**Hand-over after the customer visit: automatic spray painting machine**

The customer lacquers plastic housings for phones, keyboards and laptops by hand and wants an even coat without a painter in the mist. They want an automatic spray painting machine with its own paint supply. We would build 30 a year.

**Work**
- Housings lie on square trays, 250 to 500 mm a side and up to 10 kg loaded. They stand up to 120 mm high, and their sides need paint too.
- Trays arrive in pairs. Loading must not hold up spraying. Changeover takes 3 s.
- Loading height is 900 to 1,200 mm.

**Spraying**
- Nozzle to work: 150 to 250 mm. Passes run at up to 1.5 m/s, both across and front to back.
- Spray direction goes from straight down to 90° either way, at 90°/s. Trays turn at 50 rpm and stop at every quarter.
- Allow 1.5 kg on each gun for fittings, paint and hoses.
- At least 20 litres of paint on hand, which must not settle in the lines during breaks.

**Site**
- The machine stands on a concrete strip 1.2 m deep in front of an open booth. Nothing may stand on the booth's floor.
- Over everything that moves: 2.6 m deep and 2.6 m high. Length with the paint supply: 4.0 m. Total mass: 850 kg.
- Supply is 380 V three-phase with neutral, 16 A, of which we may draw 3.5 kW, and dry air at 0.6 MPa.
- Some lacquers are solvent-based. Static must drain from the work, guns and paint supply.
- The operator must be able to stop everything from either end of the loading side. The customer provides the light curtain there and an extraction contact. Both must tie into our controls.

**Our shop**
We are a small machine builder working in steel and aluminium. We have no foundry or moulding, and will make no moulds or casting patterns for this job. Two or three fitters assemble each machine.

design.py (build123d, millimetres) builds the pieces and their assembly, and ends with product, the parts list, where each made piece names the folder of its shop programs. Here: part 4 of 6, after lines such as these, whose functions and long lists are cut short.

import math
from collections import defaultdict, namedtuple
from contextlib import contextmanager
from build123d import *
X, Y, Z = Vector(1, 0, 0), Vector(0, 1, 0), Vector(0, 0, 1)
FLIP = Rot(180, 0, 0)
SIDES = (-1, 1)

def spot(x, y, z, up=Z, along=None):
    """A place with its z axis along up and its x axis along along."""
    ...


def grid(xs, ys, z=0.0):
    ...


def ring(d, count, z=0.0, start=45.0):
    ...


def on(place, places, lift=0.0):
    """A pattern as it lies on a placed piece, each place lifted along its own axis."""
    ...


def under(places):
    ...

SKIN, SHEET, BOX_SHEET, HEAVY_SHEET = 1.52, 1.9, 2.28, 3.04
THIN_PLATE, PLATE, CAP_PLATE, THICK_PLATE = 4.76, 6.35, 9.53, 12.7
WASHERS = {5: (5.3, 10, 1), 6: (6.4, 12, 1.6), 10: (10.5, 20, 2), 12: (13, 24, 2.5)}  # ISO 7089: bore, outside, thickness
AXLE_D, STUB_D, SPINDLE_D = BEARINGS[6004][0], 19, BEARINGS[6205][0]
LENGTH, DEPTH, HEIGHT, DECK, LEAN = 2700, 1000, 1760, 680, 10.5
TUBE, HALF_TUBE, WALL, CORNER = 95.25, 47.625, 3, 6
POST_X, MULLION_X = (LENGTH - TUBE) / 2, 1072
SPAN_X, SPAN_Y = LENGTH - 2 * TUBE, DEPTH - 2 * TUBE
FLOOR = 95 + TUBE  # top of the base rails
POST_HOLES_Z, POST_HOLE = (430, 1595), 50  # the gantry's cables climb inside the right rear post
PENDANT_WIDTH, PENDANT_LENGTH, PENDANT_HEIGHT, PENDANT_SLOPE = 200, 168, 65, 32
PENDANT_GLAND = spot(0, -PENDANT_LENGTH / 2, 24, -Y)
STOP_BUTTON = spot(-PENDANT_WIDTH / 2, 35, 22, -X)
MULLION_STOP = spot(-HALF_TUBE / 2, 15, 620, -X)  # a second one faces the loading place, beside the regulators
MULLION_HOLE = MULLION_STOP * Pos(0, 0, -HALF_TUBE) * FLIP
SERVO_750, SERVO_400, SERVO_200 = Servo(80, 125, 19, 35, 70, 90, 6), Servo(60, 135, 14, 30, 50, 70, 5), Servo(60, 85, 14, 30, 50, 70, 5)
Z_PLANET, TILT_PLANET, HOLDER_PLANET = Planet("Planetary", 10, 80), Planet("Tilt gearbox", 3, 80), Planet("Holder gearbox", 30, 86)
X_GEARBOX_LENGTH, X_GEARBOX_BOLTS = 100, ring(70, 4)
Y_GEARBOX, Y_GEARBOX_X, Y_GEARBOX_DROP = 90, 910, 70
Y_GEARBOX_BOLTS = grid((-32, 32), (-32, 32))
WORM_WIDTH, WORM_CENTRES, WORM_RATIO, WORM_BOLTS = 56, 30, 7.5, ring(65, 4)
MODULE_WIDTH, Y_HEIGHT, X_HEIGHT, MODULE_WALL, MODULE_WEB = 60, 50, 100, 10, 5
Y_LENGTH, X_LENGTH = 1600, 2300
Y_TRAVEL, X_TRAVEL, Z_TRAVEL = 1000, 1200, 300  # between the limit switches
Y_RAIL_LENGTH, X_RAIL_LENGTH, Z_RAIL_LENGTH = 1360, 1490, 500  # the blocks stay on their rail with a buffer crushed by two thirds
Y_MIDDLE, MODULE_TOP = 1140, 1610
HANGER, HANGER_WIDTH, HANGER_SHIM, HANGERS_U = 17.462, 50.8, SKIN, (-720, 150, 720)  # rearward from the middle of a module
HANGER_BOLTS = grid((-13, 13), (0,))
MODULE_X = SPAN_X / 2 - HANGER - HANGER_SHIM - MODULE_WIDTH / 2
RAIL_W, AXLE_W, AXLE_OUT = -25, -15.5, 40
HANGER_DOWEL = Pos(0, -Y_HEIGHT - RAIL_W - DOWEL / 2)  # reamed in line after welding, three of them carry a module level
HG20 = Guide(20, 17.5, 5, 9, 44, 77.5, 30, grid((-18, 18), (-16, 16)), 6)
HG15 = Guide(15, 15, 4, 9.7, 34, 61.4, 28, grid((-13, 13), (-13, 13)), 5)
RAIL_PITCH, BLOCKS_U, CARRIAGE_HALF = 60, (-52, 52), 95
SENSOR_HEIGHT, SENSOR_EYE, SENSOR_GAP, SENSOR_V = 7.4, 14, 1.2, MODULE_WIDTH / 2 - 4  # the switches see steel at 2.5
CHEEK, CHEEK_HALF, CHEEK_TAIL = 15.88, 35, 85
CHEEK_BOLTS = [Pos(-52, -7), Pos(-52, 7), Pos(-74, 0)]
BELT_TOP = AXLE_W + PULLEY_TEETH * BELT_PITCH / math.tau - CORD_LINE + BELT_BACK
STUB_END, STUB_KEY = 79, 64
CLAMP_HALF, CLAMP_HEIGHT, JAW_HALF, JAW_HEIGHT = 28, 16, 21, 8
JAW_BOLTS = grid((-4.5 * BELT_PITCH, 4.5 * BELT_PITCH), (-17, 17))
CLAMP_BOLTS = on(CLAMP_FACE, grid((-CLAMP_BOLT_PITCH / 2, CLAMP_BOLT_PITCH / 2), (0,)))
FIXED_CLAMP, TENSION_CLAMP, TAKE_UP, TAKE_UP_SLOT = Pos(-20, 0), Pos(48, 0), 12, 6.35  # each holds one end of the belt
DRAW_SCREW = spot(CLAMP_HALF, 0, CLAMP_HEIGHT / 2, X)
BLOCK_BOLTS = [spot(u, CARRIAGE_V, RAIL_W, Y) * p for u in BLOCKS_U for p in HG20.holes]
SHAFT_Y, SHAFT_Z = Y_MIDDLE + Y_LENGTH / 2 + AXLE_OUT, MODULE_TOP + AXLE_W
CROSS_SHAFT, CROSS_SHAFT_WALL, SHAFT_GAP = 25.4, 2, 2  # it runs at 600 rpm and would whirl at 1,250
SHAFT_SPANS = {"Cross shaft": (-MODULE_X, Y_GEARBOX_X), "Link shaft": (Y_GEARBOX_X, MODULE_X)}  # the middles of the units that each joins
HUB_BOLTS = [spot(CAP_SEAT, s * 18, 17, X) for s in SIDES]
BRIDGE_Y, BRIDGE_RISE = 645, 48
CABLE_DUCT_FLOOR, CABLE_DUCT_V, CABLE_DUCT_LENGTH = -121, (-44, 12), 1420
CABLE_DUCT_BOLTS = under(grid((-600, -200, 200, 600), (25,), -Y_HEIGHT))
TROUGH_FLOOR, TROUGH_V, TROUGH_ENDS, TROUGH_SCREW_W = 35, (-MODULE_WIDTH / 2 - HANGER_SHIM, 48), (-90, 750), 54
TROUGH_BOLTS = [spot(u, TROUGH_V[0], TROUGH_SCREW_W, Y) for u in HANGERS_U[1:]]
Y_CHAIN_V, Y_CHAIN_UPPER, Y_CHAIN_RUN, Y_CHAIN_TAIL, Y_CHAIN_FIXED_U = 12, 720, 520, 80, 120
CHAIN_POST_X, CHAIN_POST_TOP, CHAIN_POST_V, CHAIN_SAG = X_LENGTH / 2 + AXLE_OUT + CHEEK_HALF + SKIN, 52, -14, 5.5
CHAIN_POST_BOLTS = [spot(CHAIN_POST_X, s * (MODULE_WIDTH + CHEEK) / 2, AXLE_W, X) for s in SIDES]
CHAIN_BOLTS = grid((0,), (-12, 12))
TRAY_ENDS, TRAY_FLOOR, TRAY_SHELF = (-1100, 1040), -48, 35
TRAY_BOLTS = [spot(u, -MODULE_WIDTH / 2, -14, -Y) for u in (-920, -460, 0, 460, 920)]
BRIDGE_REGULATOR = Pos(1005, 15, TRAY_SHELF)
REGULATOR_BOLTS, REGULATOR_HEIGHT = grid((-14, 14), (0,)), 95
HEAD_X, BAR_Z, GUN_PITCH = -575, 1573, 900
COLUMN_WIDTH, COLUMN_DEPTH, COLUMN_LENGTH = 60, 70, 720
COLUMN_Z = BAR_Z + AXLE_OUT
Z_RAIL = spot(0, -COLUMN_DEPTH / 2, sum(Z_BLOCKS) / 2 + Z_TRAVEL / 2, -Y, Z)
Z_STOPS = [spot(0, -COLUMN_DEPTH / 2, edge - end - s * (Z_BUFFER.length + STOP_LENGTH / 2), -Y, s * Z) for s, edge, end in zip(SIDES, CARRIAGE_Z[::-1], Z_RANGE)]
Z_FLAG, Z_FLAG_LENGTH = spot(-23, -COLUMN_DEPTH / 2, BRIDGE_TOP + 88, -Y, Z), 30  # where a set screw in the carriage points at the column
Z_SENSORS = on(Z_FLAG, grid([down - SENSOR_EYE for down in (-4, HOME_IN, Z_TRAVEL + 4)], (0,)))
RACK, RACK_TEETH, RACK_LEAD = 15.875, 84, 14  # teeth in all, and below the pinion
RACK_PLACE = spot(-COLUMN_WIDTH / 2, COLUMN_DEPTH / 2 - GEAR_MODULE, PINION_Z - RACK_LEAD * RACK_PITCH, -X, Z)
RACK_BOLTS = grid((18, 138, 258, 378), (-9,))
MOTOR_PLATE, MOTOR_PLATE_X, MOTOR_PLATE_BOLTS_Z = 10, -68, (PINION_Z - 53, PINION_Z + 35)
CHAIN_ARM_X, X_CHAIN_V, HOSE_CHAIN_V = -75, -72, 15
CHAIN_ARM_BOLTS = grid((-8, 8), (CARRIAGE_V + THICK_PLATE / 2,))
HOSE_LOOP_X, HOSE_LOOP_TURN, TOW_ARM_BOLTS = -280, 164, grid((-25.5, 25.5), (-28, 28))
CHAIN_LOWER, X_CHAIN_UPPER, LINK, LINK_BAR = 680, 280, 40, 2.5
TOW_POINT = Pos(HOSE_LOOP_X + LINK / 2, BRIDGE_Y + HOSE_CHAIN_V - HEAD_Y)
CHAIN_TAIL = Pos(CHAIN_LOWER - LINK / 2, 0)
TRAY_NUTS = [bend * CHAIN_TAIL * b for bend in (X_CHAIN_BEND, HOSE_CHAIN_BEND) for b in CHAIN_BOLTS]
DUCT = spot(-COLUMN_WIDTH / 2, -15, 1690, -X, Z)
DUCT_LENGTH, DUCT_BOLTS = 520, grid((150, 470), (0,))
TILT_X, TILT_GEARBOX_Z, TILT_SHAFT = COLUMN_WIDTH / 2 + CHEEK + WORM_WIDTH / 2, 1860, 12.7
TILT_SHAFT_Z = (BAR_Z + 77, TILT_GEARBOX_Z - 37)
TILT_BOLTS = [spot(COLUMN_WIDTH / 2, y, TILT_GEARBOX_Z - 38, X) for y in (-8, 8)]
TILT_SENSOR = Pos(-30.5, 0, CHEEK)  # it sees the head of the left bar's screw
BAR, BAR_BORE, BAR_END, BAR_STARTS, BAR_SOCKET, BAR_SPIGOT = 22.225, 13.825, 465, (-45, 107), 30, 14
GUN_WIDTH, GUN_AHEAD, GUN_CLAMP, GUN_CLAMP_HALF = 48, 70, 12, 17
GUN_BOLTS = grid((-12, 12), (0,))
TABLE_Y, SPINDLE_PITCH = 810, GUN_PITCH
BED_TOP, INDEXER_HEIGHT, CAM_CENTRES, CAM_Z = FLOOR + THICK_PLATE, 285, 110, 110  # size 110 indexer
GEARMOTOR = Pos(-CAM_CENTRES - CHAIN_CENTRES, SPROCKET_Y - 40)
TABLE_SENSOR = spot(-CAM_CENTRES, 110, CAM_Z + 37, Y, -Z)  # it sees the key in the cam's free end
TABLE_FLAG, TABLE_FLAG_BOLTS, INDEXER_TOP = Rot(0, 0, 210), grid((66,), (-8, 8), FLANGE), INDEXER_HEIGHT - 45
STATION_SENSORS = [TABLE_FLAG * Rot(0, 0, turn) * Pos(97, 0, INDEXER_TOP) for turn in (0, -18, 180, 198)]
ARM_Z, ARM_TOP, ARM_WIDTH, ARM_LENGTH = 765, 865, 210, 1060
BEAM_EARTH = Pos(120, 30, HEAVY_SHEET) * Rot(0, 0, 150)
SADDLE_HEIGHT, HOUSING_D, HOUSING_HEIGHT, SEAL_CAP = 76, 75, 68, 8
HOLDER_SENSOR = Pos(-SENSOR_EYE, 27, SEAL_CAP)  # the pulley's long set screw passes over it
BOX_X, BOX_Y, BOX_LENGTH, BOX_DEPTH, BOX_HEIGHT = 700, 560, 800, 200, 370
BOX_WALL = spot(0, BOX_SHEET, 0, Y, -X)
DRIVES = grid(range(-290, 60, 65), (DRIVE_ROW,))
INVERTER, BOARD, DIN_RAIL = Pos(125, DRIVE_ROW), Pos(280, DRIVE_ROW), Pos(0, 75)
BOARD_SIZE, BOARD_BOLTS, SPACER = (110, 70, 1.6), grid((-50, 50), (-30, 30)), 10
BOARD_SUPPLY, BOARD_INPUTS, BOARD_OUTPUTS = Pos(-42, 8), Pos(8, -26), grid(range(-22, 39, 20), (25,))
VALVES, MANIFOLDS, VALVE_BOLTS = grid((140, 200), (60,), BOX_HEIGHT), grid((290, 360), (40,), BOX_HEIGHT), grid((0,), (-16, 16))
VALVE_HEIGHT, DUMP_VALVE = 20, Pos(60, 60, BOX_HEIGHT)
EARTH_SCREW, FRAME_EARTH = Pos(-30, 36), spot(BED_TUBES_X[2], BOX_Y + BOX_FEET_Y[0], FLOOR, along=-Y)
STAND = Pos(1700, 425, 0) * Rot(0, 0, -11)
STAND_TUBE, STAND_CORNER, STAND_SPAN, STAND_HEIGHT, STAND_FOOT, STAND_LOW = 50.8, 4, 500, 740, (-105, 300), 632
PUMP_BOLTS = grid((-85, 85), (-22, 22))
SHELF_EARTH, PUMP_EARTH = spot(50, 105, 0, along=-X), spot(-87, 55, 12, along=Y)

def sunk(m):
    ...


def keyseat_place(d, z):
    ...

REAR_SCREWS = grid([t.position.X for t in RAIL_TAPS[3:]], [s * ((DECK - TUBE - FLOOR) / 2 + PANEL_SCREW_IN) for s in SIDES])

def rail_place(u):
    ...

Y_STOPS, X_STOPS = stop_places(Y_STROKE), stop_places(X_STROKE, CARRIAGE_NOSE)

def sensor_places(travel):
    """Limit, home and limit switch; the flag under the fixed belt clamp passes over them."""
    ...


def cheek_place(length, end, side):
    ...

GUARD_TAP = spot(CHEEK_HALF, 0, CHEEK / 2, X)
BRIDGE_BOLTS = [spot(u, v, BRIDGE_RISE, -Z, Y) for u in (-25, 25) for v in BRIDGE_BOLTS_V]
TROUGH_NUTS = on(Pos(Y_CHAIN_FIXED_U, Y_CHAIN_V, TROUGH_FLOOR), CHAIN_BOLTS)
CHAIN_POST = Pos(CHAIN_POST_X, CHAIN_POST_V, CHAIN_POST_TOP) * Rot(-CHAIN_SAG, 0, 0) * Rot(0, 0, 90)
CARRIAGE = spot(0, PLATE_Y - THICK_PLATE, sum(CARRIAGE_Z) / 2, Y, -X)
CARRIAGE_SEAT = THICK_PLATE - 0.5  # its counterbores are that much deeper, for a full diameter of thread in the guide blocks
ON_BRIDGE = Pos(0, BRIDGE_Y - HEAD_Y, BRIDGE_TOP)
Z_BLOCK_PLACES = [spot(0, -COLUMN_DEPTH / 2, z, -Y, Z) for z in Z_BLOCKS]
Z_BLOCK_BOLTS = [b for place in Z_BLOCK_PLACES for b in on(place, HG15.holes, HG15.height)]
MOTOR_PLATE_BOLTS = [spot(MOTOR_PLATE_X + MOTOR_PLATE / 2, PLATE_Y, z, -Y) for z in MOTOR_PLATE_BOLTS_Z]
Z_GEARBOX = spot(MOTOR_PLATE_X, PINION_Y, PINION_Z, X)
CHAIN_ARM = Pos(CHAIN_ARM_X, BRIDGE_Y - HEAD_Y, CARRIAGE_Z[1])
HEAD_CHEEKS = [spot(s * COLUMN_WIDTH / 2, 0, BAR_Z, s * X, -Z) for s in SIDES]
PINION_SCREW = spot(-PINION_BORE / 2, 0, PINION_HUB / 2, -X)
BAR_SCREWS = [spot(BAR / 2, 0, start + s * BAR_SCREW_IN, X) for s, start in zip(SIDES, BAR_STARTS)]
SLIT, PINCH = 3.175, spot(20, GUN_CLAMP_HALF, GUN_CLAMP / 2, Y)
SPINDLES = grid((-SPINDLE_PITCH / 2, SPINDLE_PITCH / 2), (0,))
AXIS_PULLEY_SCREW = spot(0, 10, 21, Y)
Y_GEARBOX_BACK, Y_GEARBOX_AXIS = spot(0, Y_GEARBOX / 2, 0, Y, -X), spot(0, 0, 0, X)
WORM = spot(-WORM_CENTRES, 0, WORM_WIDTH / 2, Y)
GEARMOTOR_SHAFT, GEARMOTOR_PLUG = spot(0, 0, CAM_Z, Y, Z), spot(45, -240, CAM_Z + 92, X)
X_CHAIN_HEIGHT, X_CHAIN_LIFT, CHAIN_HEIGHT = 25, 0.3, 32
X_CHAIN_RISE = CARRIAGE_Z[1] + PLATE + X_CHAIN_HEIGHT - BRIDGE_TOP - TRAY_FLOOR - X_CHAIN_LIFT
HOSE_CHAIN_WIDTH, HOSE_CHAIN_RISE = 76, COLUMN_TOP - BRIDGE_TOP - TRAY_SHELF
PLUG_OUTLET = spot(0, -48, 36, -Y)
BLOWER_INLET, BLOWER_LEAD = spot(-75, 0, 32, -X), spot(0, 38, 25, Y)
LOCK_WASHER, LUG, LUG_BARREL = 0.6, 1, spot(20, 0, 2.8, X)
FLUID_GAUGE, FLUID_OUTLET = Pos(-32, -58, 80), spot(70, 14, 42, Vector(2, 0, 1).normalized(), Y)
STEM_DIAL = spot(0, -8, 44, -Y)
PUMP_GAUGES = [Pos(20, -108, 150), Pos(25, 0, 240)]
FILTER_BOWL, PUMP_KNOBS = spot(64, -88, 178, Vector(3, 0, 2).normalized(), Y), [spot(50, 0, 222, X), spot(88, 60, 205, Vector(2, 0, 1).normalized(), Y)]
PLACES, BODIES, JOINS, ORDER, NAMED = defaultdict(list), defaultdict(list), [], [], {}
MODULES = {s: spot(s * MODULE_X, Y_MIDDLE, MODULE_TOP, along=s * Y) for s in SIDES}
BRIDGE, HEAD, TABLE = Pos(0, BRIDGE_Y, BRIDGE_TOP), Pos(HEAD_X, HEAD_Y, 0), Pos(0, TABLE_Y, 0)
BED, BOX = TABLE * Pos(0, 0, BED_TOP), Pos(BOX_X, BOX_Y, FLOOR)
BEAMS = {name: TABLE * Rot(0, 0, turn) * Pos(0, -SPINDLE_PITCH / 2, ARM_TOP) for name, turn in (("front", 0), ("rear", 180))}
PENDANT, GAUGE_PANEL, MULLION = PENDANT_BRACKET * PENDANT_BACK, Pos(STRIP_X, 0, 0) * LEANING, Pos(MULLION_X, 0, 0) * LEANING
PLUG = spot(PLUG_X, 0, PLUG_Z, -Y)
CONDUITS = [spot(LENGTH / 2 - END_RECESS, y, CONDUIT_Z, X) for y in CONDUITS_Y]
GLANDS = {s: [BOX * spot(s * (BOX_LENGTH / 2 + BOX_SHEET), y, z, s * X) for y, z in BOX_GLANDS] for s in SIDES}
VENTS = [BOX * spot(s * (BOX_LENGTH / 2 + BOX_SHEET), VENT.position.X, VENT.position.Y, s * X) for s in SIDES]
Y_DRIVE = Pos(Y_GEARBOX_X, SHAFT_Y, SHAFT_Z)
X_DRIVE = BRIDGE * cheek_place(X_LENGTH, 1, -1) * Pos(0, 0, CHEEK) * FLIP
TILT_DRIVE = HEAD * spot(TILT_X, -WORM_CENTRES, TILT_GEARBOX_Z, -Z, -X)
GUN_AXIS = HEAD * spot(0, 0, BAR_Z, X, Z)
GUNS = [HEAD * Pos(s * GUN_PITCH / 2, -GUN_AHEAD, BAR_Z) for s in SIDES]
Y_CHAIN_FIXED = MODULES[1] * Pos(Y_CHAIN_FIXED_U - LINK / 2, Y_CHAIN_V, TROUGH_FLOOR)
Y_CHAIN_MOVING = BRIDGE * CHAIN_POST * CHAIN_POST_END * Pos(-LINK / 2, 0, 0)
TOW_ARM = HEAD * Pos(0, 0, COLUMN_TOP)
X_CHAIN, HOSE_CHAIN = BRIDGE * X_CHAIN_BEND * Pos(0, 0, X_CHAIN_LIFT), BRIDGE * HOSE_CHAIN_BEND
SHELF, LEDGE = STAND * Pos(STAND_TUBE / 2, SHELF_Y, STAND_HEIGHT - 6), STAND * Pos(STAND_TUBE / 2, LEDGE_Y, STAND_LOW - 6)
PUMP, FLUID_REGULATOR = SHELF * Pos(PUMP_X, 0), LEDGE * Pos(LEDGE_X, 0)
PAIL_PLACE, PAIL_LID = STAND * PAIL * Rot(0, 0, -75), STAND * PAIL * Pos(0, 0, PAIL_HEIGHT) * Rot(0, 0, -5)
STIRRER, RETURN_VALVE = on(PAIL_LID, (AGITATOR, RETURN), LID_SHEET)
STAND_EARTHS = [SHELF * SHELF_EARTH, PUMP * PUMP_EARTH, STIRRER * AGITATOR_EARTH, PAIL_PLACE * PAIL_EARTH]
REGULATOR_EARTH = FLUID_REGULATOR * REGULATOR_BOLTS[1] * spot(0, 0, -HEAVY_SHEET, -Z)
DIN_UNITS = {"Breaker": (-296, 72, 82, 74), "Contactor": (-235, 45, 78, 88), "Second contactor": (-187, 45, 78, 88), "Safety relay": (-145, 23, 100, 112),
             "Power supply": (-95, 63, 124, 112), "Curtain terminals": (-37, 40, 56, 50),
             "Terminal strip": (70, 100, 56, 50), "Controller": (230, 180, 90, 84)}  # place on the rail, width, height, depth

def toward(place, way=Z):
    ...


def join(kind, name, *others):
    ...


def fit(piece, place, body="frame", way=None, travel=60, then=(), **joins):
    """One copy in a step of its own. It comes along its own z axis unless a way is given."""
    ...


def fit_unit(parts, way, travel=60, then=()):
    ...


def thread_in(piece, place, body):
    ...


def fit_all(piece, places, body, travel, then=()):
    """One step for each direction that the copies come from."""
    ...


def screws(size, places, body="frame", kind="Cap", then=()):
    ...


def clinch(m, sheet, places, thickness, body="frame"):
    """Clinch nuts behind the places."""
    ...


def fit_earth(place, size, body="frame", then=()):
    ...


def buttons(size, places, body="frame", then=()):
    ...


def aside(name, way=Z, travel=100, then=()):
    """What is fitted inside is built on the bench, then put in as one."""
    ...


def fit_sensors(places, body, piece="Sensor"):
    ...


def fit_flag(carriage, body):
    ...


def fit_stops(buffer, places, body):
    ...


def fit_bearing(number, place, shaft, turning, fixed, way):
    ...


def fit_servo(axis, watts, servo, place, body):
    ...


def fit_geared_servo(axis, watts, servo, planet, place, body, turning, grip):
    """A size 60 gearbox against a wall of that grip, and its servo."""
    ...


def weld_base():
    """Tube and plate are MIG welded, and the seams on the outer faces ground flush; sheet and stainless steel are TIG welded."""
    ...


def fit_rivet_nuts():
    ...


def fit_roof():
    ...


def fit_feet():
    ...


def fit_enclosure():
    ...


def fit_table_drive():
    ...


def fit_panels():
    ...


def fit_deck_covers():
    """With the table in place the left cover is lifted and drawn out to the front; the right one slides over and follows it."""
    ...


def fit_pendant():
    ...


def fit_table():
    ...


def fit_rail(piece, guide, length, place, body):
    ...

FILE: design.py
def fit_module_end(module, length, end, body, turning, driven, motor=False):
    """Two cheeks with the pulley between them."""
    axle, out = module * cheek_place(length, end, 1) * Pos(0, 0, -MODULE_WIDTH / 2), toward(module, Y)
    far, near = (module * cheek_place(length, end, side) for side in SIDES)
    fit("Pulley cheek", far, body)
    screws("M6x20", on(far, CHEEK_BOLTS, CHEEK - sunk(6)), body)
    with aside(f"pulley {len(PLACES['Axis pulley']) + 1}", out):
        shaft = fit("Drive shaft" if driven else "Idler shaft", axle, turning)
        if driven:
            fit("Key 6", axle * keyseat_place(AXLE_D, 0), turning)
        pulley = fit("Axis pulley", axle, turning, -out, 90)
        screws("M5x8", on(axle, [AXIS_PULLEY_SCREW], 8), turning, "Set")
        for seat in (far, near):
            fit_bearing(6004, seat, shaft, turning, body, toward(seat))
        if driven:
            fit("Key 6", axle * keyseat_place(STUB_D, STUB_KEY), turning)
    if motor:
        back = X_DRIVE * Pos(0, 0, -X_GEARBOX_LENGTH) * Rot(0, 0, 90)
        with aside("X drive", out):
            fit("Motor cheek", near, body)
            _, hub, output = fit_unit([("X gearbox case", X_DRIVE, body), ("X gearbox input", back, "x rotor"), ("X gearbox output", X_DRIVE, turning)], out)
            screws("M6x20", on(X_DRIVE, X_GEARBOX_BOLTS, CHEEK - sunk(6)), body)
        NAMED["x gearbox"] = [hub, output]
        fit_servo("x", 750, SERVO_750, back, body)
    else:
        fit("Pulley cheek", near, body)
    screws("M6x20", on(near, CHEEK_BOLTS, CHEEK - sunk(6)), body)
    return shaft, pulley


def fit_belt(piece, module, length, body):
    belt = thread_in(piece, module * spot(-length / 2 - AXLE_OUT, 0, AXLE_W, Y), body)
    for end in SIDES:
        fit("Pulley guard", module * spot(end * (length / 2 + AXLE_OUT), 0, AXLE_W, Y, end * X), body, toward(module, end * X), 80)
        if module is BRIDGE and end > 0:
            fit("Chain post", BRIDGE * CHAIN_POST, body, X, 80)
            buttons("M4x12", on(BRIDGE, CHAIN_POST_BOLTS, HEAVY_SHEET), body)
        else:
            buttons("M4x8", [module * cheek_place(length, end, side) * GUARD_TAP * Pos(0, 0, SKIN) for side in SIDES], body)
    return belt


def fit_belt_clamps(carriage, body, grip):
    ends = on(carriage, (FIXED_CLAMP, TENSION_CLAMP))
    clamps = [fit(piece, end * Pos(0, 0, BELT_TOP), body, toward(carriage, -Y)) for piece, end in zip(("Belt clamp", "Tension clamp"), ends)]
    screws("M6x16", on(ends[0], CLAMP_BOLTS, grip), body)
    screws("M6x80", [ends[1] * Pos(0, 0, BELT_TOP) * DRAW_SCREW], body)
    fit_all("Washer M6", on(ends[1], CLAMP_BOLTS, grip), body, 10)
    screws("M6x20", on(ends[1], CLAMP_BOLTS, grip + WASHERS[6][2]), body)
    for end in ends:
        fit("Belt jaw", end * Pos(0, 0, BELT_TOP - JAW_HEIGHT), body, -Z, 10)
        screws("M4x20", on(end, JAW_BOLTS, BELT_TOP + CLAMP_HEIGHT - sunk(4)), body)
    return clamps[0]


def fit_y_module(s, name):
    module = MODULES[s]
    carriage = module * Pos(s * (BRIDGE_Y - Y_MIDDLE), 0, 0)
    fit("Y profile", module)
    fit_rail("Y rail", HG20, Y_RAIL_LENGTH, module * rail_place(0), "frame")
    for u in BLOCKS_U[::-1]:
        fit("Y block", carriage * rail_place(s * u), "bridge", -Y, 400)
    buffers = fit_stops("Buffer", on(module, Y_STOPS)[::s], "frame")
    shaft, driver = fit_module_end(module, Y_LENGTH, s, "frame", "y pulley", True)
    _, idler = fit_module_end(module, Y_LENGTH, -s, "frame", f"{name} idler", False)
    if s > 0:
        fit_sensors(on(module, sensor_places(Y_TRAVEL)), "frame")
    with aside(f"{name} bracket", travel=80):
        bracket = fit("Bridge bracket", carriage, "bridge")
        clamp = fit_belt_clamps(carriage, "bridge", PLATE)
        if s > 0:
            fit_flag(carriage, "bridge")
    screws("M5x12", on(carriage, BLOCK_BOLTS, PLATE), "bridge")
    NAMED[name] = dict(driver=driver, idler=idler, clamp=clamp, belt=fit_belt("Y belt", module, Y_LENGTH, "frame"), stops=[[bracket, buffer] for buffer in buffers])
    return shaft


def fit_y_stage():
    """Each module is set on its dowels and shimmed by itself; the gearbox follows, and the two tubes are laid in last."""
    def hub(x, s):
        return spot(x + s * (STUB_END + SHAFT_GAP / 2), SHAFT_Y, SHAFT_Z, s * X)

    couplings = {}
    for s, name, first in zip(SIDES, ("left", "right"), (0, len(HANGERS_U))):
        hangers = PLACES["Hanger"][first:first + len(HANGERS_U)]
        for k, hanger in enumerate(hangers, first + 1):
            fit("Dowel", hanger * HANGER_DOWEL * Pos(0, 0, -12), way=-s * X, press=[f"Hanger-{k}"])
        with aside(f"{name} module", -s * X, 20, [-200 * Z, 1900 * Y]):
            stub = fit_y_module(s, name)
            couplings[s * MODULE_X, -s] = fit("Shaft coupling", hub(s * MODULE_X, -s), "y pulley", clamp=[stub])
        for hanger in hangers:
            fit("Hanger shim", hanger * Pos(0, 0, -HANGER_SHIM), way=Z, travel=200)
            screws("M6x30", on(hanger, HANGER_BOLTS, HANGER))
    with aside("Y drive", -Z, 200):
        back = Y_DRIVE * Pos(0, 0, -Y_GEARBOX_DROP) * Rot(0, 0, -90)
        _, *NAMED["y gearbox"] = fit_unit([("Y gearbox case", Y_DRIVE, "frame"), ("Y gearbox input", back, "y rotor"), ("Y gearbox output", Y_DRIVE, "y pulley")], Z)
        fit_servo("y", 750, SERVO_750, back, "frame")
        for s in SIDES:
            couplings[Y_GEARBOX_X, s] = fit("Shaft coupling", hub(Y_GEARBOX_X, s), "y pulley", clamp=NAMED["y gearbox"][1:])
    screws("M6x16", on(Y_DRIVE * Y_GEARBOX_BACK, Y_GEARBOX_BOLTS, PLATE))
    for piece, (left, right) in SHAFT_SPANS.items():
        shaft = fit(piece, spot((left + right) / 2, SHAFT_Y, SHAFT_Z, X), "y pulley", Y, 200)
        for end in ((left, 1), (right, -1)):
            join("clamp", shaft, couplings[end], fit("Coupling cap", hub(*end), "y pulley", Y, 200))
            screws("M5x20", on(hub(*end), HUB_BOLTS), "y pulley")

def fit_carriage():
    carriage = HEAD * ON_BRIDGE
    fit("Carriage plate", HEAD * CARRIAGE, "carriage")
    NAMED["x clamp"] = fit_belt_clamps(carriage, "carriage", CARRIAGE_SEAT - sunk(6))
    fit_flag(carriage, "carriage")
    screws(f"M8x{Z_FLAG_LENGTH}", on(HEAD, [Z_FLAG], SENSOR_HEIGHT + SENSOR_GAP + Z_FLAG_LENGTH), "carriage", "Set")
    fit("Nut M8", HEAD * Z_FLAG * Pos(0, 0, HG15.height) * FLIP, "carriage")
    for place in on(HEAD, Z_BLOCK_PLACES):
        fit("Z block", place, "carriage", Y)
    screws("M4x12", on(HEAD, Z_BLOCK_BOLTS, CARRIAGE_SEAT - sunk(4)), "carriage")
    for u in BLOCKS_U:
        fit("X block", carriage * rail_place(u), "carriage", -Y)
    screws("M5x12", on(carriage, BLOCK_BOLTS, CARRIAGE_SEAT - sunk(5)), "carriage")
    with aside("column", travel=260):
        fit("Column", HEAD * Pos(0, 0, COLUMN_Z), "slide")
        fit_rail("Z rail", HG15, Z_RAIL_LENGTH, HEAD * Z_RAIL, "slide")
        fit_sensors(on(HEAD, Z_SENSORS), "slide")
        fit("Rack", HEAD * RACK_PLACE, "slide")
        screws("M4x25", on(HEAD * RACK_PLACE, RACK_BOLTS, RACK), "slide")
        fit("Hose duct", HEAD * DUCT, "slide")
        buttons("M4x8", on(HEAD * DUCT, DUCT_BOLTS, 1.5), "slide")
    NAMED["z stops"] = [["Carriage plate-1", buffer] for buffer in fit_stops("Z buffer", on(HEAD, Z_STOPS), "slide")]
    gearbox = HEAD * Z_GEARBOX
    with aside("Z drive", Y):
        fit("Z motor plate", gearbox, "carriage")
        fit_geared_servo("z", 400, SERVO_400, Z_PLANET, gearbox, "carriage", "pinion", MOTOR_PLATE - sunk(5))
        fit("Pinion", gearbox * Pos(0, 0, MOTOR_PLATE + 1), "pinion")
        screws("M4x6", on(gearbox * Pos(0, 0, MOTOR_PLATE + 1), [PINION_SCREW], 6), "pinion", "Set")
    screws("M5x20", on(HEAD, MOTOR_PLATE_BOLTS, CARRIAGE_SEAT - sunk(5)), "carriage")


def fit_gun_head():
    left, right = on(HEAD, HEAD_CHEEKS)
    fit("Left head cheek", left, "slide")
    screws("M6x20", on(left, CHEEK_BOLTS, CHEEK - sunk(6)), "slide")
    with aside("gun spindle", X, 130):
        spindle = fit("Gun spindle", GUN_AXIS, "bar")
        for seat in (left, right):
            fit_bearing(6005, seat, spindle, "bar", "slide", toward(seat))
        fit("Key 5", GUN_AXIS * keyseat_place(BAR_SPIGOT, TILT_X), "bar")
    case = HEAD * spot(COLUMN_WIDTH / 2 + CHEEK, 0, BAR_Z, X)
    with aside("worm gearbox", X, 120):
        fit("Right head cheek", right, "slide")
        _, *NAMED["worm gearbox"] = fit_unit([("Worm case", case, "slide"), ("Worm", case * WORM, "worm"), ("Worm wheel", case * Rot(0, 0, 90), "bar")], X)
        screws("M6x20", on(case, under(WORM_BOLTS), CHEEK - sunk(6)), "slide")
    screws("M6x20", on(right, CHEEK_BOLTS, CHEEK - sunk(6)), "slide")
    fit_sensors([left * TILT_SENSOR], "slide")
    low, high = (HEAD * Pos(TILT_X, -WORM_CENTRES, z) for z in TILT_SHAFT_Z)
    lower = fit("Worm coupling", low * Pos(0, 0, -1), "worm", clamp=NAMED["worm gearbox"][:1])
    shaft = fit("Tilt shaft", low, "worm", clamp=[lower])
    upper = fit("Tilt coupling", high * spot(0, 0, 1, -Z, -X), "worm", Z, clamp=[shaft])
    with aside("tilt drive"):
        fit("Tilt bracket", HEAD * Pos(TILT_X, -WORM_CENTRES, TILT_GEARBOX_Z), "slide")
        join("clamp", upper, fit_geared_servo("tilt", 400, SERVO_400, TILT_PLANET, TILT_DRIVE, "slide", "worm", THIN_PLATE))
    screws("M6x16", on(HEAD, TILT_BOLTS, THIN_PLATE), "slide")
    for s, piece, start, screw, gun in zip(SIDES, ("Left gun bar", "Right gun bar"), BAR_STARTS, BAR_SCREWS, GUNS):
        bar = fit(piece, HEAD * spot(start, 0, BAR_Z, s * X, Z), "bar", travel=35)
        screws("M5x16", [GUN_AXIS * screw], "bar")
        clamp = gun * spot(-s * (GUN_WIDTH + GUN_CLAMP) / 2 - GUN_CLAMP / 2, GUN_AHEAD, 0, X)
        fit("Gun clamp", clamp, "bar", s * X, clamp=[bar])
        screws("M5x30", [clamp * PINCH], "bar")
        fit_unit([(part, gun, "bar") for part in ("Gun body", "Gun air cap", "Gun knob")], -Z, 100)
        screws("M5x20", on(gun * spot(-s * GUN_WIDTH / 2, 0, 0, -s * X), GUN_BOLTS, GUN_CLAMP), "bar")


def fit_bridge():
    with aside("bridge", travel=320):
        fit("X profile", BRIDGE, "bridge")
        fit_rail("X rail", HG20, X_RAIL_LENGTH, BRIDGE * rail_place(0), "bridge")
        fit_sensors(on(BRIDGE, sensor_places(X_TRAVEL)), "bridge")
        left, right = on(BRIDGE, X_STOPS)
        buffers = fit_stops("Buffer", [left], "bridge")
        with aside("head", X, X_LENGTH):
            fit_carriage()
            fit_gun_head()
        buffers += fit_stops("Buffer", [right], "bridge")
        _, driver = fit_module_end(BRIDGE * Rot(0, 0, 180), X_LENGTH, -1, "bridge", "x pulley", True, motor=True)
        _, idler = fit_module_end(BRIDGE, X_LENGTH, -1, "bridge", "x idler", False)
        NAMED["x"] = dict(driver=driver, idler=idler, clamp=NAMED["x clamp"], belt=fit_belt("X belt", BRIDGE, X_LENGTH, "bridge"),
                          stops=[["Carriage plate-1", buffer] for buffer in buffers])
    screws("M5x20", [b for bracket in PLACES["Bridge bracket"] for b in on(bracket, BRIDGE_BOLTS, PLATE)], "bridge", then=[-300 * Z])


def fit_cable_ways():
    fit("Cable duct", MODULES[1], way=-Z)
    buttons("M5x10", on(MODULES[1], CABLE_DUCT_BOLTS, SHEET))
    with aside("chain trough", travel=200):
        clinch(4, fit("Chain trough", MODULES[1]), on(MODULES[1], TROUGH_NUTS), SHEET)
    buttons("M5x10", on(MODULES[1], TROUGH_BOLTS, SHEET))
    with aside("chain tray", -Y):
        clinch(4, fit("Chain tray", BRIDGE, "bridge"), on(BRIDGE, TRAY_NUTS), SHEET, "bridge")
        fit("Bridge regulator", BRIDGE * BRIDGE_REGULATOR, "bridge")
        buttons("M5x10", on(BRIDGE * BRIDGE_REGULATOR, under(REGULATOR_BOLTS), SHEET), "bridge")
    screws("M5x12", on(BRIDGE, TRAY_BOLTS, SHEET), "bridge", then=[-20 * Y, 200 * Z])
    for piece, place, body in (("Y chain tail", Y_CHAIN_FIXED, "frame"), ("Y chain run", Y_CHAIN_MOVING, "bridge")):
        fit(piece, place, body)
        buttons("M4x8", on(place * Pos(LINK / 2, 0), CHAIN_BOLTS, LINK_BAR), body)
    fit("Hose chain", HOSE_CHAIN, "bridge", -Y, 160)
    buttons("M4x8", on(HOSE_CHAIN * CHAIN_TAIL, CHAIN_BOLTS, LINK_BAR), "bridge")
    fit("Tow arm", TOW_ARM, "slide")
    screws("M4x16", on(TOW_ARM, TOW_ARM_BOLTS, THIN_PLATE), "slide")
    fit("Hose chain end", TOW_ARM * TOW_POINT * FLIP * Pos(-LINK / 2, 0), "slide")
    buttons("M4x8", on(TOW_ARM * TOW_POINT * FLIP, CHAIN_BOLTS, LINK_BAR), "slide")
    arm = HEAD * CHAIN_ARM
    fit("Chain arm", arm, "carriage")
    screws("M5x16", on(arm, CHAIN_ARM_BOLTS, PLATE), "carriage")
    fit("X chain", X_CHAIN, "carriage", -X, 60, [30 * Z, -120 * Y])
    buttons("M4x8", on(arm * Pos(0, X_CHAIN_V), CHAIN_BOLTS, PLATE + LINK_BAR), "carriage")


def close_rear():
    for s in SIDES:
        panel = spot(0, DEPTH, (DECK - TUBE + FLOOR) / 2, Y, s * X)
        fit("Rear panel", panel)
        buttons("M5x12", on(panel, REAR_SCREWS, SKIN))


def fit_stem_gauge(place):
    fit_unit([("Stem gauge", place, "frame"), ("Stem gauge dial", place * STEM_DIAL, "frame")], Z, 20)


def fit_paint_stand():
    with aside("paint stand"):
        posts, rails = [], []
        for y in (0, STAND_SPAN):
            posts.append(fit("Stand post", STAND * spot(0, y, STAND_TUBE, X, Z), weld=rails))
            fit("Stand cap", STAND * Pos(0, y, STAND_HEIGHT - SHEET), weld=posts[-1:])
            foot = fit("Stand foot", STAND * Pos(0, y, STAND_TUBE / 2), way=-Z, weld=posts[-1:])
            for s, x in zip(SIDES, STAND_FOOT):
                fit("Stand cap", STAND * spot(x, y, STAND_TUBE / 2, s * X), weld=[foot])
            rails = rails or [fit("Stand rail", STAND * spot(0, STAND_TUBE / 2, z - STAND_TUBE / 2, X), weld=posts) for z in (STAND_HEIGHT - SHEET, STAND_LOW)]
        shelf = fit("Pump shelf", SHELF, way=toward(STAND, X), weld=rails)
        fit("Regulator ledge", LEDGE, way=toward(STAND, X), weld=rails[1:])
        clinch(6, shelf, on(PUMP, PUMP_BOLTS), HEAVY_SHEET)
        clinch(5, shelf, [SHELF * SHELF_EARTH], HEAVY_SHEET)
    fit_unit([("Paint pump", PUMP, "frame"), ("Pump filter", PUMP, "frame"), *[("Pump knob", knob, "frame") for knob in on(PUMP, PUMP_KNOBS)]], Z)
    screws("M6x16", on(PUMP, PUMP_BOLTS, 6))
    fit("Fluid regulator", FLUID_REGULATOR)
    screws("M5x12", on(FLUID_REGULATOR, under(REGULATOR_BOLTS[:1]), HEAVY_SHEET))
    fit_earth(REGULATOR_EARTH, "M5x12")
    for place, turn in zip([FLUID_REGULATOR * FLUID_GAUGE, *on(PUMP, PUMP_GAUGES)], (25, 45, 95)):
        fit_stem_gauge(place * Rot(0, 0, turn))
    lever = STIRRER * spot(8, -88, 110, X, Vector(0, 1, 1).normalized())
    fit_unit([("Pail", PAIL_PLACE, "frame"), ("Pail lid", PAIL_LID, "frame"), ("Agitator", STIRRER, "frame"), ("Agitator lever", lever, "frame"),
              ("Return valve", RETURN_VALVE, "frame")], Z)
    for place in STAND_EARTHS:
        fit_earth(place, "M5x8")


def put_together():
    for stage in (weld_base, fit_rivet_nuts, fit_roof, fit_feet, fit_enclosure, fit_table_drive, fit_panels, fit_pendant, fit_table, fit_deck_covers, fit_y_stage,
                  fit_bridge, fit_cable_ways, close_rear, fit_paint_stand):
        stage()


# ================================================================ cables and hoses
ORANGE, BLACK, GREY, CLEAR_HOSE, BLUE_HOSE = "#f4502a plastic", "black rubber", "grey plastic", "#dcdcd8 plastic", "#1e78d2 plastic"
EARTH_WIRE = "green and yellow plastic"
MAINS_LINK, MAINS_LINK_REACH = 10, 195  # cable 5G2.5 behind the breaker, and how far its bows stand from the enclosure's back
LINES = {"return": 6, "left air": 8, "right air": 8, "left trigger": 6, "right trigger": 6, "paint": 8, "x": 9, "z": 9, "tilt": 9, "head sensors": 4, "x sensors": 4,
         "y": 9, "y sensors": 4}
HOSES = list(LINES)[:6]
ROUND_LANES = dict(zip([n for n in LINES if LINES[n] > 4] + [n for n in LINES if LINES[n] == 4], ring(33, 10) + ring(9, 3)))
FLAT_LANES = {name: Pos(9.2 * (k % 6 - 2.5), 5 if k < 6 else -5) for k, name in enumerate(LINES)}
DUCT_LANES = dict(zip([*HOSES, "head sensors"], grid((5, -5), (-13.5, -4.5, 4.5, 13.5))))
DRIVE_OF = dict(zip(("y", "x", "z", "tilt", "front", "rear"), on(BOX * BOX_WALL, DRIVES)))
LOOP_END = TOW_ARM * TOW_POINT * spot(-LINK / 2, 0, -CHAIN_HEIGHT / 2, X)
Y_CHAIN_LEVEL = Y_CHAIN_MOVING * Pos(Y_CHAIN_RUN, 0) * Rot(0, -CHAIN_SAG, 0)
CABLES = []


def via(body, place, way=None):
    """A point of a cable, which runs along the place's z axis unless a way is given."""
    return [body, [round(v, 2) for v in place.position], [round(v, 3) for v in (toward(place) if way is None else Vector(way).normalized())]]


def into(body, place):
    return via(body, place * FLIP)


def fixed(x, y, z, way):
    return via("frame", Pos(x, y, z), way)


def cable(d, finish, *through):
    CABLES.append({"d": d, "finish": finish, "through": list(through)})


def outward(gland, lane=Pos(), length=26):
    return [via("frame", gland * lane * Pos(0, 0, z)) for z in (-14, length)]


def backward(points):
    return [[body, at, [-v for v in way]] for body, at, way in points[::-1]]


def terminal(piece, x=0, y=0):
    place, _, _, depth = DIN_UNITS[piece]
    return BOX * BOX_WALL * DIN_RAIL * Pos(place + x, y, depth)


def sensor_end(place, tail=True):
    return place * (spot(-5, 0, 4, -X) if tail else spot(18, 0, 4, X))


def lug_end(place):
    return place * Pos(0, 0, LOCK_WASHER) * LUG_BARREL


def from_enclosure(start, side, gland, lane):
    """From a terminal, along the front of the units and out through a gland."""
    place = GLANDS[side][gland] * lane
    first, last = start.position.X + side * 45, BOX_X + side * 300
    return [via("frame", start), *[fixed(x, BOX_Y + 180, start.position.Z, side * X) for x in (first, last)[:1 + (side * (last - first) > 40)]], *outward(place)]


def up_the_post(name):
    (low, high), y = POST_HOLES_Z, DEPTH - TUBE / 2
    way = (spot(SPAN_X / 2 - 15, y, low, X), spot(SPAN_X / 2 + 8, y, low, X), spot(POST_X + 10, y, low + 70, Z, Y), spot(POST_X, y - 10, high - 70, Z, Y),
           spot(POST_X, DEPTH - 8, high, Y, -Z), spot(POST_X, DEPTH + 15, high, Y, -Z))
    return [via("frame", place * Pos(ROUND_LANES[name].position)) for place in way]


def to_bridge(name):
    """Up between the right module and the roof, and through the Y chain."""
    gap = MODULES[1] * spot(-10, -36, TROUGH_FLOOR + 12, Vector(5, 5, 2).normalized(), Vector(-5.8, 5, 2).normalized())
    runs = ((Y_CHAIN_FIXED, "frame", 0, X), (Y_CHAIN_FIXED, "frame", Y_CHAIN_TAIL, X), (Y_CHAIN_LEVEL, "bridge", Y_CHAIN_UPPER - Y_CHAIN_RUN, -X),
            (Y_CHAIN_MOVING, "bridge", Y_CHAIN_RUN, -X), (Y_CHAIN_MOVING, "bridge", 0, -X))
    return [*up_the_post(name), via("frame", gap * FLAT_LANES[name]),
            *[via(body, run * spot(x, 0, CHAIN_HEIGHT / 2, way) * FLAT_LANES[name]) for run, body, x, way in runs]]


def in_bend(height, rise, turn):
    return Pos(0, 0, rise / 2) * Rot(0, turn, 0) * spot(0, 0, (height - rise) / 2, -X)


def through_chain(body, chain, height, rise, turn, lane):
    return [via(body, chain * place * lane) for place in (spot(CHAIN_LOWER, 0, height / 2, -X), *[in_bend(height, rise, turn * k / 6) for k in range(7)])]


def over_the_loop(name):
    lane = FLAT_LANES[name]
    return [via("bridge", BRIDGE * spot(860, HOSE_CHAIN_V, TRAY_SHELF + CHAIN_HEIGHT / 2, -X) * lane),
            *through_chain("bridge", HOSE_CHAIN, CHAIN_HEIGHT, HOSE_CHAIN_RISE, HOSE_LOOP_TURN, lane),
            *[via("slide", LOOP_END * lane * Pos(0, 0, x)) for x in (0, 3 * LINK)]]


def to_head(name):
    return [*to_bridge(name), *[via("bridge", BRIDGE * spot(x, y, TRAY_SHELF + z, -X) * FLAT_LANES[name]) for x, y, z in ((1130, -100, 32), (1010, -65, 18))],
            *over_the_loop(name)]


def down_the_duct(name):
    way = (spot(DUCT_LENGTH, 0, 12.5, -X, Z), spot(0, 0, 12.5, -X, Z), Pos(-33, 0, 27) * Rot(0, 30, 0) * spot(0, 0, 0, -X, Z))
    return [via("slide", HEAD * DUCT * place * DUCT_LANES[name]) for place in way]


def wire_enclosure():
    board = BOX * BOX_WALL * BOARD * Pos(0, 0, SPACER + BOARD_SIZE[2])
    outputs = on(board, BOARD_OUTPUTS)
    power = [terminal("Second contactor", 8, 12), *[d * Pos(0, 45, 140) for d in [*DRIVE_OF.values(), BOX * BOX_WALL * INVERTER]]]
    bus = [*[d * Pos(0, 0, 140) for d in [*DRIVE_OF.values(), BOX * BOX_WALL * INVERTER]], terminal("Controller", -60, 12)]
    feeds = [(terminal("Breaker", -25, 12), terminal("Contactor", -8, 12)), (terminal("Breaker", 10, 0), terminal("Power supply", -20, 12)),
             (terminal("Contactor", -8, 0), terminal("Second contactor", 12, 0))]
    links = [(terminal("Safety relay", 0, 0), terminal("Curtain terminals", 12, 0)),
             (terminal("Curtain terminals", -12, 12), terminal("Terminal strip", -40, 12)),
             *[(terminal("Safety relay", -5 * s, -12), terminal(contactor, -12, -12)) for s, contactor in zip(SIDES, ("Contactor", "Second contactor"))],
             (terminal("Power supply", 20, -12), terminal("Terminal strip", -40, -12)), (terminal("Terminal strip", 40, -12), terminal("Controller", -60, -12)),
             (terminal("Safety relay", 0, 12), board * BOARD_SUPPLY), (terminal("Controller", 60, 12), board * BOARD_INPUTS),
             *[(output, DRIVE_OF[axis] * Pos(0, -56, 140)) for output, axis in zip(outputs, ("z", "tilt"))]]
    for a, b in [*zip(power, power[1:]), *feeds]:
        middle, across = (a.position + b.position) / 2, b.position - a.position
        bow = min(max(a.position.Y, b.position.Y) + across.length / 2, BOX_Y + MAINS_LINK_REACH)
        cable(MAINS_LINK, GREY, via("frame", a), fixed(middle.X, bow, middle.Z, (across.X, 0, across.Z)), into("frame", b))
    for a, b in [*zip(bus, bus[1:]), *links]:
        middle = (a.position + b.position) / 2
        across = b.position - a.position
        cable(5, GREY, via("frame", a), fixed(middle.X, BOX_Y + 172, middle.Z, (across.X, 0, across.Z)), into("frame", b))
    mains = outward(CONDUITS[1], length=40)
    cable(14, BLACK, *from_enclosure(terminal("Breaker", 15, -12), 1, 1, Pos()), *mains)
    cable(4, EARTH_WIRE, *from_enclosure(terminal("Terminal strip", -34, 0), 1, 1, Pos(9, 0)), *mains)
    cable(36, BLACK, via("frame", CONDUITS[1]), mains[-1], fixed(1500, 830, 190, (1, 2, -2)), fixed(1600, 1080, 18, (1, 3, 0)), fixed(1650, 1300, 18, Y))
    booth = outward(CONDUITS[2], length=40)
    cable(6, GREY, *from_enclosure(terminal("Terminal strip", -25, -12), 1, 0, Pos(0, -7)), *booth)
    cable(36, BLACK, via("frame", CONDUITS[2]), booth[-1], fixed(1490, 920, 200, (1, 2, -2)), fixed(1560, 1120, 18, (1, 3, 0)), fixed(1605, 1300, 18, Y))
    for k, (valve, source) in enumerate(zip(on(BOX, [DUMP_VALVE, *VALVES]), [terminal("Safety relay", 6, 6), *outputs[2:]])):
        cable(4, GREY, *from_enclosure(source, -1, 2, Pos(-7, 5 * k - 5)), fixed(BOX_X - 470, BOX_Y + 95, FLOOR + 300, Z),
              fixed(BOX_X - 380, BOX_Y + 165 + 5 * k, FLOOR + BOX_HEIGHT + 25, X), via("frame", valve * spot(-25, 105 + 5 * k, 25, X)), into("frame", valve * spot(0, 75, 25, Y)))
    cable(6, GREY, *from_enclosure(terminal("Safety relay", -6, 6), 1, 0, Pos(7, -4)), fixed(1175, 590, 270, -Y), fixed(1205, 300, 420, (0, -2, 1)),
          fixed(1150, 75, 640, Z), via("frame", MULLION * spot(60, 25, MULLION_STOP.position.Z - 60)), into("frame", MULLION * MULLION_HOLE),
          via("frame", MULLION * MULLION_STOP * Pos(0, 0, -30)))
    cable(8, ORANGE, *from_enclosure(terminal("Terminal strip", 25, -12), -1, 0, Pos()), fixed(120, 420, 330, (-1, -1, 0)), fixed(-900, 260, 520, -X),
          via("frame", PLUG * Pos(0, 0, -12)))
    cable(8, ORANGE, via("frame", PLUG * PLUG_OUTLET), fixed(-1075, -45, 380, (1, 0, -6)), fixed(-1062, -55, 150, -Z), fixed(-1190, -110, 30, (-3, -1, 0)),
          fixed(-1300, -150, 150, Z),
          fixed(-1300, -100, 350, Z), fixed(-1300, -105, 810, Z), fixed(-1300, -105, 1180, Z), into("frame", PENDANT * PENDANT_GLAND * Pos(0, 0, 15)),
          into("frame", PENDANT * PENDANT_GLAND * Pos(0, 0, -12)), via("frame", PENDANT * Pos(0, -15, PENDANT_HEIGHT - 26), toward(PENDANT, Y + Z)))
    for k, contact in enumerate(ring(10, 4, -30)):
        cable(2, GREY, into("frame", PENDANT * STOP_BUTTON * contact), via("frame", PENDANT * Pos(-45, 26 + 6 * k, PENDANT_HEIGHT - 26)))
    cable(4, GREY, *from_enclosure(terminal("Power supply", 0, -12), 1, 0, Pos(-7, -4)), via("frame", VENTS[1] * spot(0, 0, 72, Y)),
          via("frame", VENTS[1] * spot(0, 62, 48, -Z)), into("frame", VENTS[1] * BLOWER_LEAD))
    cable(40, BLACK, via("frame", VENTS[1] * BLOWER_INLET), fixed(1134, 440, 340, -Z), fixed(1140, 440, 160, -Z), fixed(1240, 530, 20, (1, 1, 0)),
          fixed(1425, 735, 20, (1, 1, 0)), fixed(1660, 990, 20, (1, 2, 0)), fixed(1730, 1300, 20, Y))  # clean air for the enclosure, from outside the booth
    cable(4, EARTH_WIRE, via("frame", terminal("Terminal strip", -46, 0)), via("frame", BOX * BOX_WALL * spot(20, 45, 62, -Y)),
          into("frame", lug_end(BOX * BOX_WALL * EARTH_SCREW)))
    cable(4, EARTH_WIRE, *from_enclosure(terminal("Terminal strip", -22, 0), -1, 0, Pos(-7, 0)), fixed(200, 540, 235, (-2, -1, -1)), into("frame", lug_end(FRAME_EARTH)))


def earth_paint_stand():
    """Against static, the stand and the agitator are wired to the earth terminal, the pump to the stand, and the regulator and the pail to the agitator"""
    shelf, pump, agitator, pail = map(lug_end, STAND_EARTHS)
    fork = via("frame", STAND * spot(-70, 380, 420, Vector(1, 0, 1).normalized(), Y))
    feed = [*from_enclosure(terminal("Terminal strip", -10, 0), 1, 1, Pos(-9, 0)), *outward(CONDUITS[0], length=40), fork]
    cable(4, EARTH_WIRE, *feed, *[via("frame", SHELF * Pos(-65, 90, z)) for z in (-190, 0)], via("frame", SHELF * spot(-30, 100, 28, X)), into("frame", shelf))
    cable(4, EARTH_WIRE, via("frame", shelf), into("frame", pump))
    cable(4, EARTH_WIRE, *feed, via("frame", STAND * spot(100, 345, 490, X)), into("frame", agitator))
    cable(4, EARTH_WIRE, via("frame", agitator), via("frame", agitator * spot(0, 0, 20, Y) * Pos(0, 0, 25)), into("frame", pail))
    cable(4, EARTH_WIRE, via("frame", agitator), via("frame", STAND * spot(150, 210, 520, -Y)), via("frame", LEDGE * Pos(125, 10, -40)), into("frame", lug_end(REGULATOR_EARTH)))


def wire_table():
    cable(11, BLACK, *from_enclosure(BOX * BOX_WALL * INVERTER * Pos(0, -45, 140), -1, 2, Pos(4, 0)), fixed(100, 480, 400, (-2, -1, 0)),
          into("frame", BED * GEARMOTOR * GEARMOTOR_PLUG))
    cable(4, GREY, *from_enclosure(terminal("Controller", 30, -12), -1, 3, Pos()), fixed(150, 930, 420, (-2, 1, 0)), fixed(-60, 930, 420, -X),
          into("frame", sensor_end(BED * TABLE_SENSOR)))
    for k, sensor in enumerate(on(BED, STATION_SENSORS)):
        end, level = sensor_end(sensor, tail=False), BED_TOP + INDEXER_TOP + 4
        round_the_case = [fixed(0, TABLE_Y - 122 - 4 * k, level, -X), fixed(-125 - 15 * k, TABLE_Y - 95, level, Y)] if k < 2 else [fixed(135, TABLE_Y + 40 * k - 25, level, -X)]
        cable(3, GREY, *from_enclosure(terminal("Controller", 6 * k, -12), -1, 3, Pos(ring(14, 4)[k].position)), *round_the_case, into("frame", end))
    for s, (name, beam) in zip(SIDES, BEAMS.items()):
        def up_the_column(x):
            y = TABLE_Y + 8 * s
            return [fixed(200 + x, 620 + 8 * s, 270, (-1, -2, 0)), fixed(40 + x, 590 + 8 * s, 215, (-1, 0, -1)), fixed(x, 720, 125 - 8 * s, Y), fixed(x, y, FLOOR, Z),
                    via("table", Pos(x, y, ARM_Z))]

        plug = NAMED[f"{name} plug"]
        cable(9, BLACK, *from_enclosure(DRIVE_OF[name] * Pos(0, -45, 140), -1, 1, Pos(5 * s, 3)), *up_the_column(0),
              via("table", beam * Pos(0, 380, plug.position.Z - ARM_TOP), s * Y), into("table", plug))
        sensor = sensor_end(beam * SPINDLES[0] * Pos(0, 0, HEAVY_SHEET + HOUSING_HEIGHT) * HOLDER_SENSOR, tail=False)
        cable(4, GREY, *from_enclosure(terminal("Controller", 50 + 8 * s, -12), -1, 1, Pos(4 * s, -6)), *up_the_column(12), via("table", beam * spot(-22, 380, -50, -Y)),
              via("table", beam * spot(-22, 80, -50, -Y)), via("table", beam * Pos(-22, 39, 0)), via("table", beam * spot(-60, 62, 50, -X)), into("table", sensor))
        cable(4, EARTH_WIRE, *from_enclosure(terminal("Terminal strip", 8 + 6 * s, 0), -1, 0, Pos(5, 6 * s)), *up_the_column(-12), via("table", beam * spot(22, 380, -50, -Y)),
              via("table", beam * spot(22, 80, -50, -Y)), via("table", beam * Pos(22, 39, 0)), via("table", beam * spot(55, 62, 40, X)), into("table", lug_end(beam * BEAM_EARTH)))


def wire_gantry():
    def start(name, gland, lane):
        return from_enclosure(DRIVE_OF[name] * Pos(0, -45, 140), 1, gland, Pos(lane, 0))

    def signal(k):
        return from_enclosure(terminal("Terminal strip", 12 * k, 12), 1, 0, Pos(6 * k, 3))

    def along_the_duct(name, v):
        return [*up_the_post(name), via("frame", MODULES[1] * spot(-30, -48, -58, Vector(3, 3, -2).normalized(), Vector(1, -1, 0).normalized())),
                *[via("frame", MODULES[1] * spot(u, v, CABLE_DUCT_FLOOR + SHEET + LINES[name] / 2 + 1, X)) for u in (90, CABLE_DUCT_LENGTH / 2)]]

    cable(9, BLACK, *start("y", 3, -5), *along_the_duct("y", -10), into("frame", NAMED["y plug"]))
    for s in SIDES:
        cable(CHAIN_HEIGHT, BLACK, via("frame", Y_CHAIN_FIXED * spot(Y_CHAIN_TAIL, 16 * s, CHAIN_HEIGHT / 2, X)),
              *[via("bridge", Y_CHAIN_LEVEL * spot(x, 16 * s, CHAIN_HEIGHT / 2, -X)) for x in (Y_CHAIN_UPPER - Y_CHAIN_RUN, 2)])
        cable(CHAIN_HEIGHT, BLACK, via("bridge", HOSE_CHAIN * in_bend(CHAIN_HEIGHT, HOSE_CHAIN_RISE, HOSE_LOOP_TURN) * Pos(20 * s, 0)), via("slide", LOOP_END * Pos(20 * s, 0)))
    cable(9, BLACK, *start("x", 3, 5), *to_bridge("x"), via("bridge", BRIDGE * Pos(1150, -160, 70), (-3, -2, 0)), via("bridge", BRIDGE * Pos(1085, -225, 25), (0, -1, -2)),
          into("bridge", NAMED["x plug"]))
    cable(9, BLACK, *start("z", 2, -5), *to_bridge("z"), via("bridge", BRIDGE * spot(1130, -135, 60, -X)),
          via("bridge", BRIDGE * spot(900, X_CHAIN_V, TRAY_FLOOR + 13, -X)), *through_chain("carriage", X_CHAIN, X_CHAIN_HEIGHT, X_CHAIN_RISE, 180, Pos()),
          via("carriage", X_CHAIN * spot(X_CHAIN_UPPER, 0, X_CHAIN_RISE - X_CHAIN_HEIGHT / 2, X)), via("carriage", HEAD * spot(-18, -165, 1895, Y)),
          via("carriage", HEAD * spot(-170, -30, 1900, Y - X, Z)), into("carriage", NAMED["z plug"]))
    cable(9, BLACK, *start("tilt", 2, 5), *to_head("tilt"), via("slide", HEAD * spot(-70, 20, 2230, Y)), via("slide", HEAD * spot(10, 60, 2150, X - Z, Y)),
          into("slide", NAMED["tilt plug"]))
    rows = {"frame": on(MODULES[1], sensor_places(Y_TRAVEL)), "bridge": on(BRIDGE, sensor_places(X_TRAVEL)), "slide": on(HEAD, Z_SENSORS)}
    for body, row in rows.items():
        for a, b in zip(row, row[1:]):
            cable(3, GREY, via(body, sensor_end(a, tail=False)), into(body, sensor_end(b)))
    behind_stop = Y_LENGTH / 2 - 62
    cable(4, GREY, *signal(-1), *along_the_duct("y sensors", 0), *[via("frame", MODULES[1] * Pos(behind_stop, MODULE_WIDTH / 2 + 4, w)) for w in (-60, -8)],
          via("frame", MODULES[1] * spot(behind_stop - 25, SENSOR_V, 4, -X)), into("frame", sensor_end(rows["frame"][-1], tail=False)))
    cable(4, GREY, *signal(0), *to_bridge("x sensors"), via("bridge", BRIDGE * spot(1130, -62, 55, -X)), via("bridge", BRIDGE * spot(1080, -10, 26, Y)),
          via("bridge", BRIDGE * spot(1030, SENSOR_V, 4, -X)), into("bridge", sensor_end(rows["bridge"][-1], tail=False)))
    head = [*signal(1), *to_head("head sensors"), *down_the_duct("head sensors")]
    cable(4, GREY, *head, into("slide", sensor_end(HEAD * HEAD_CHEEKS[0] * TILT_SENSOR)))
    cable(3, GREY, via("slide", sensor_end(HEAD * HEAD_CHEEKS[0] * TILT_SENSOR)), via("slide", HEAD * Pos(-52, -38, 1650), (1, -1, 3)),
          into("slide", sensor_end(rows["slide"][0])))
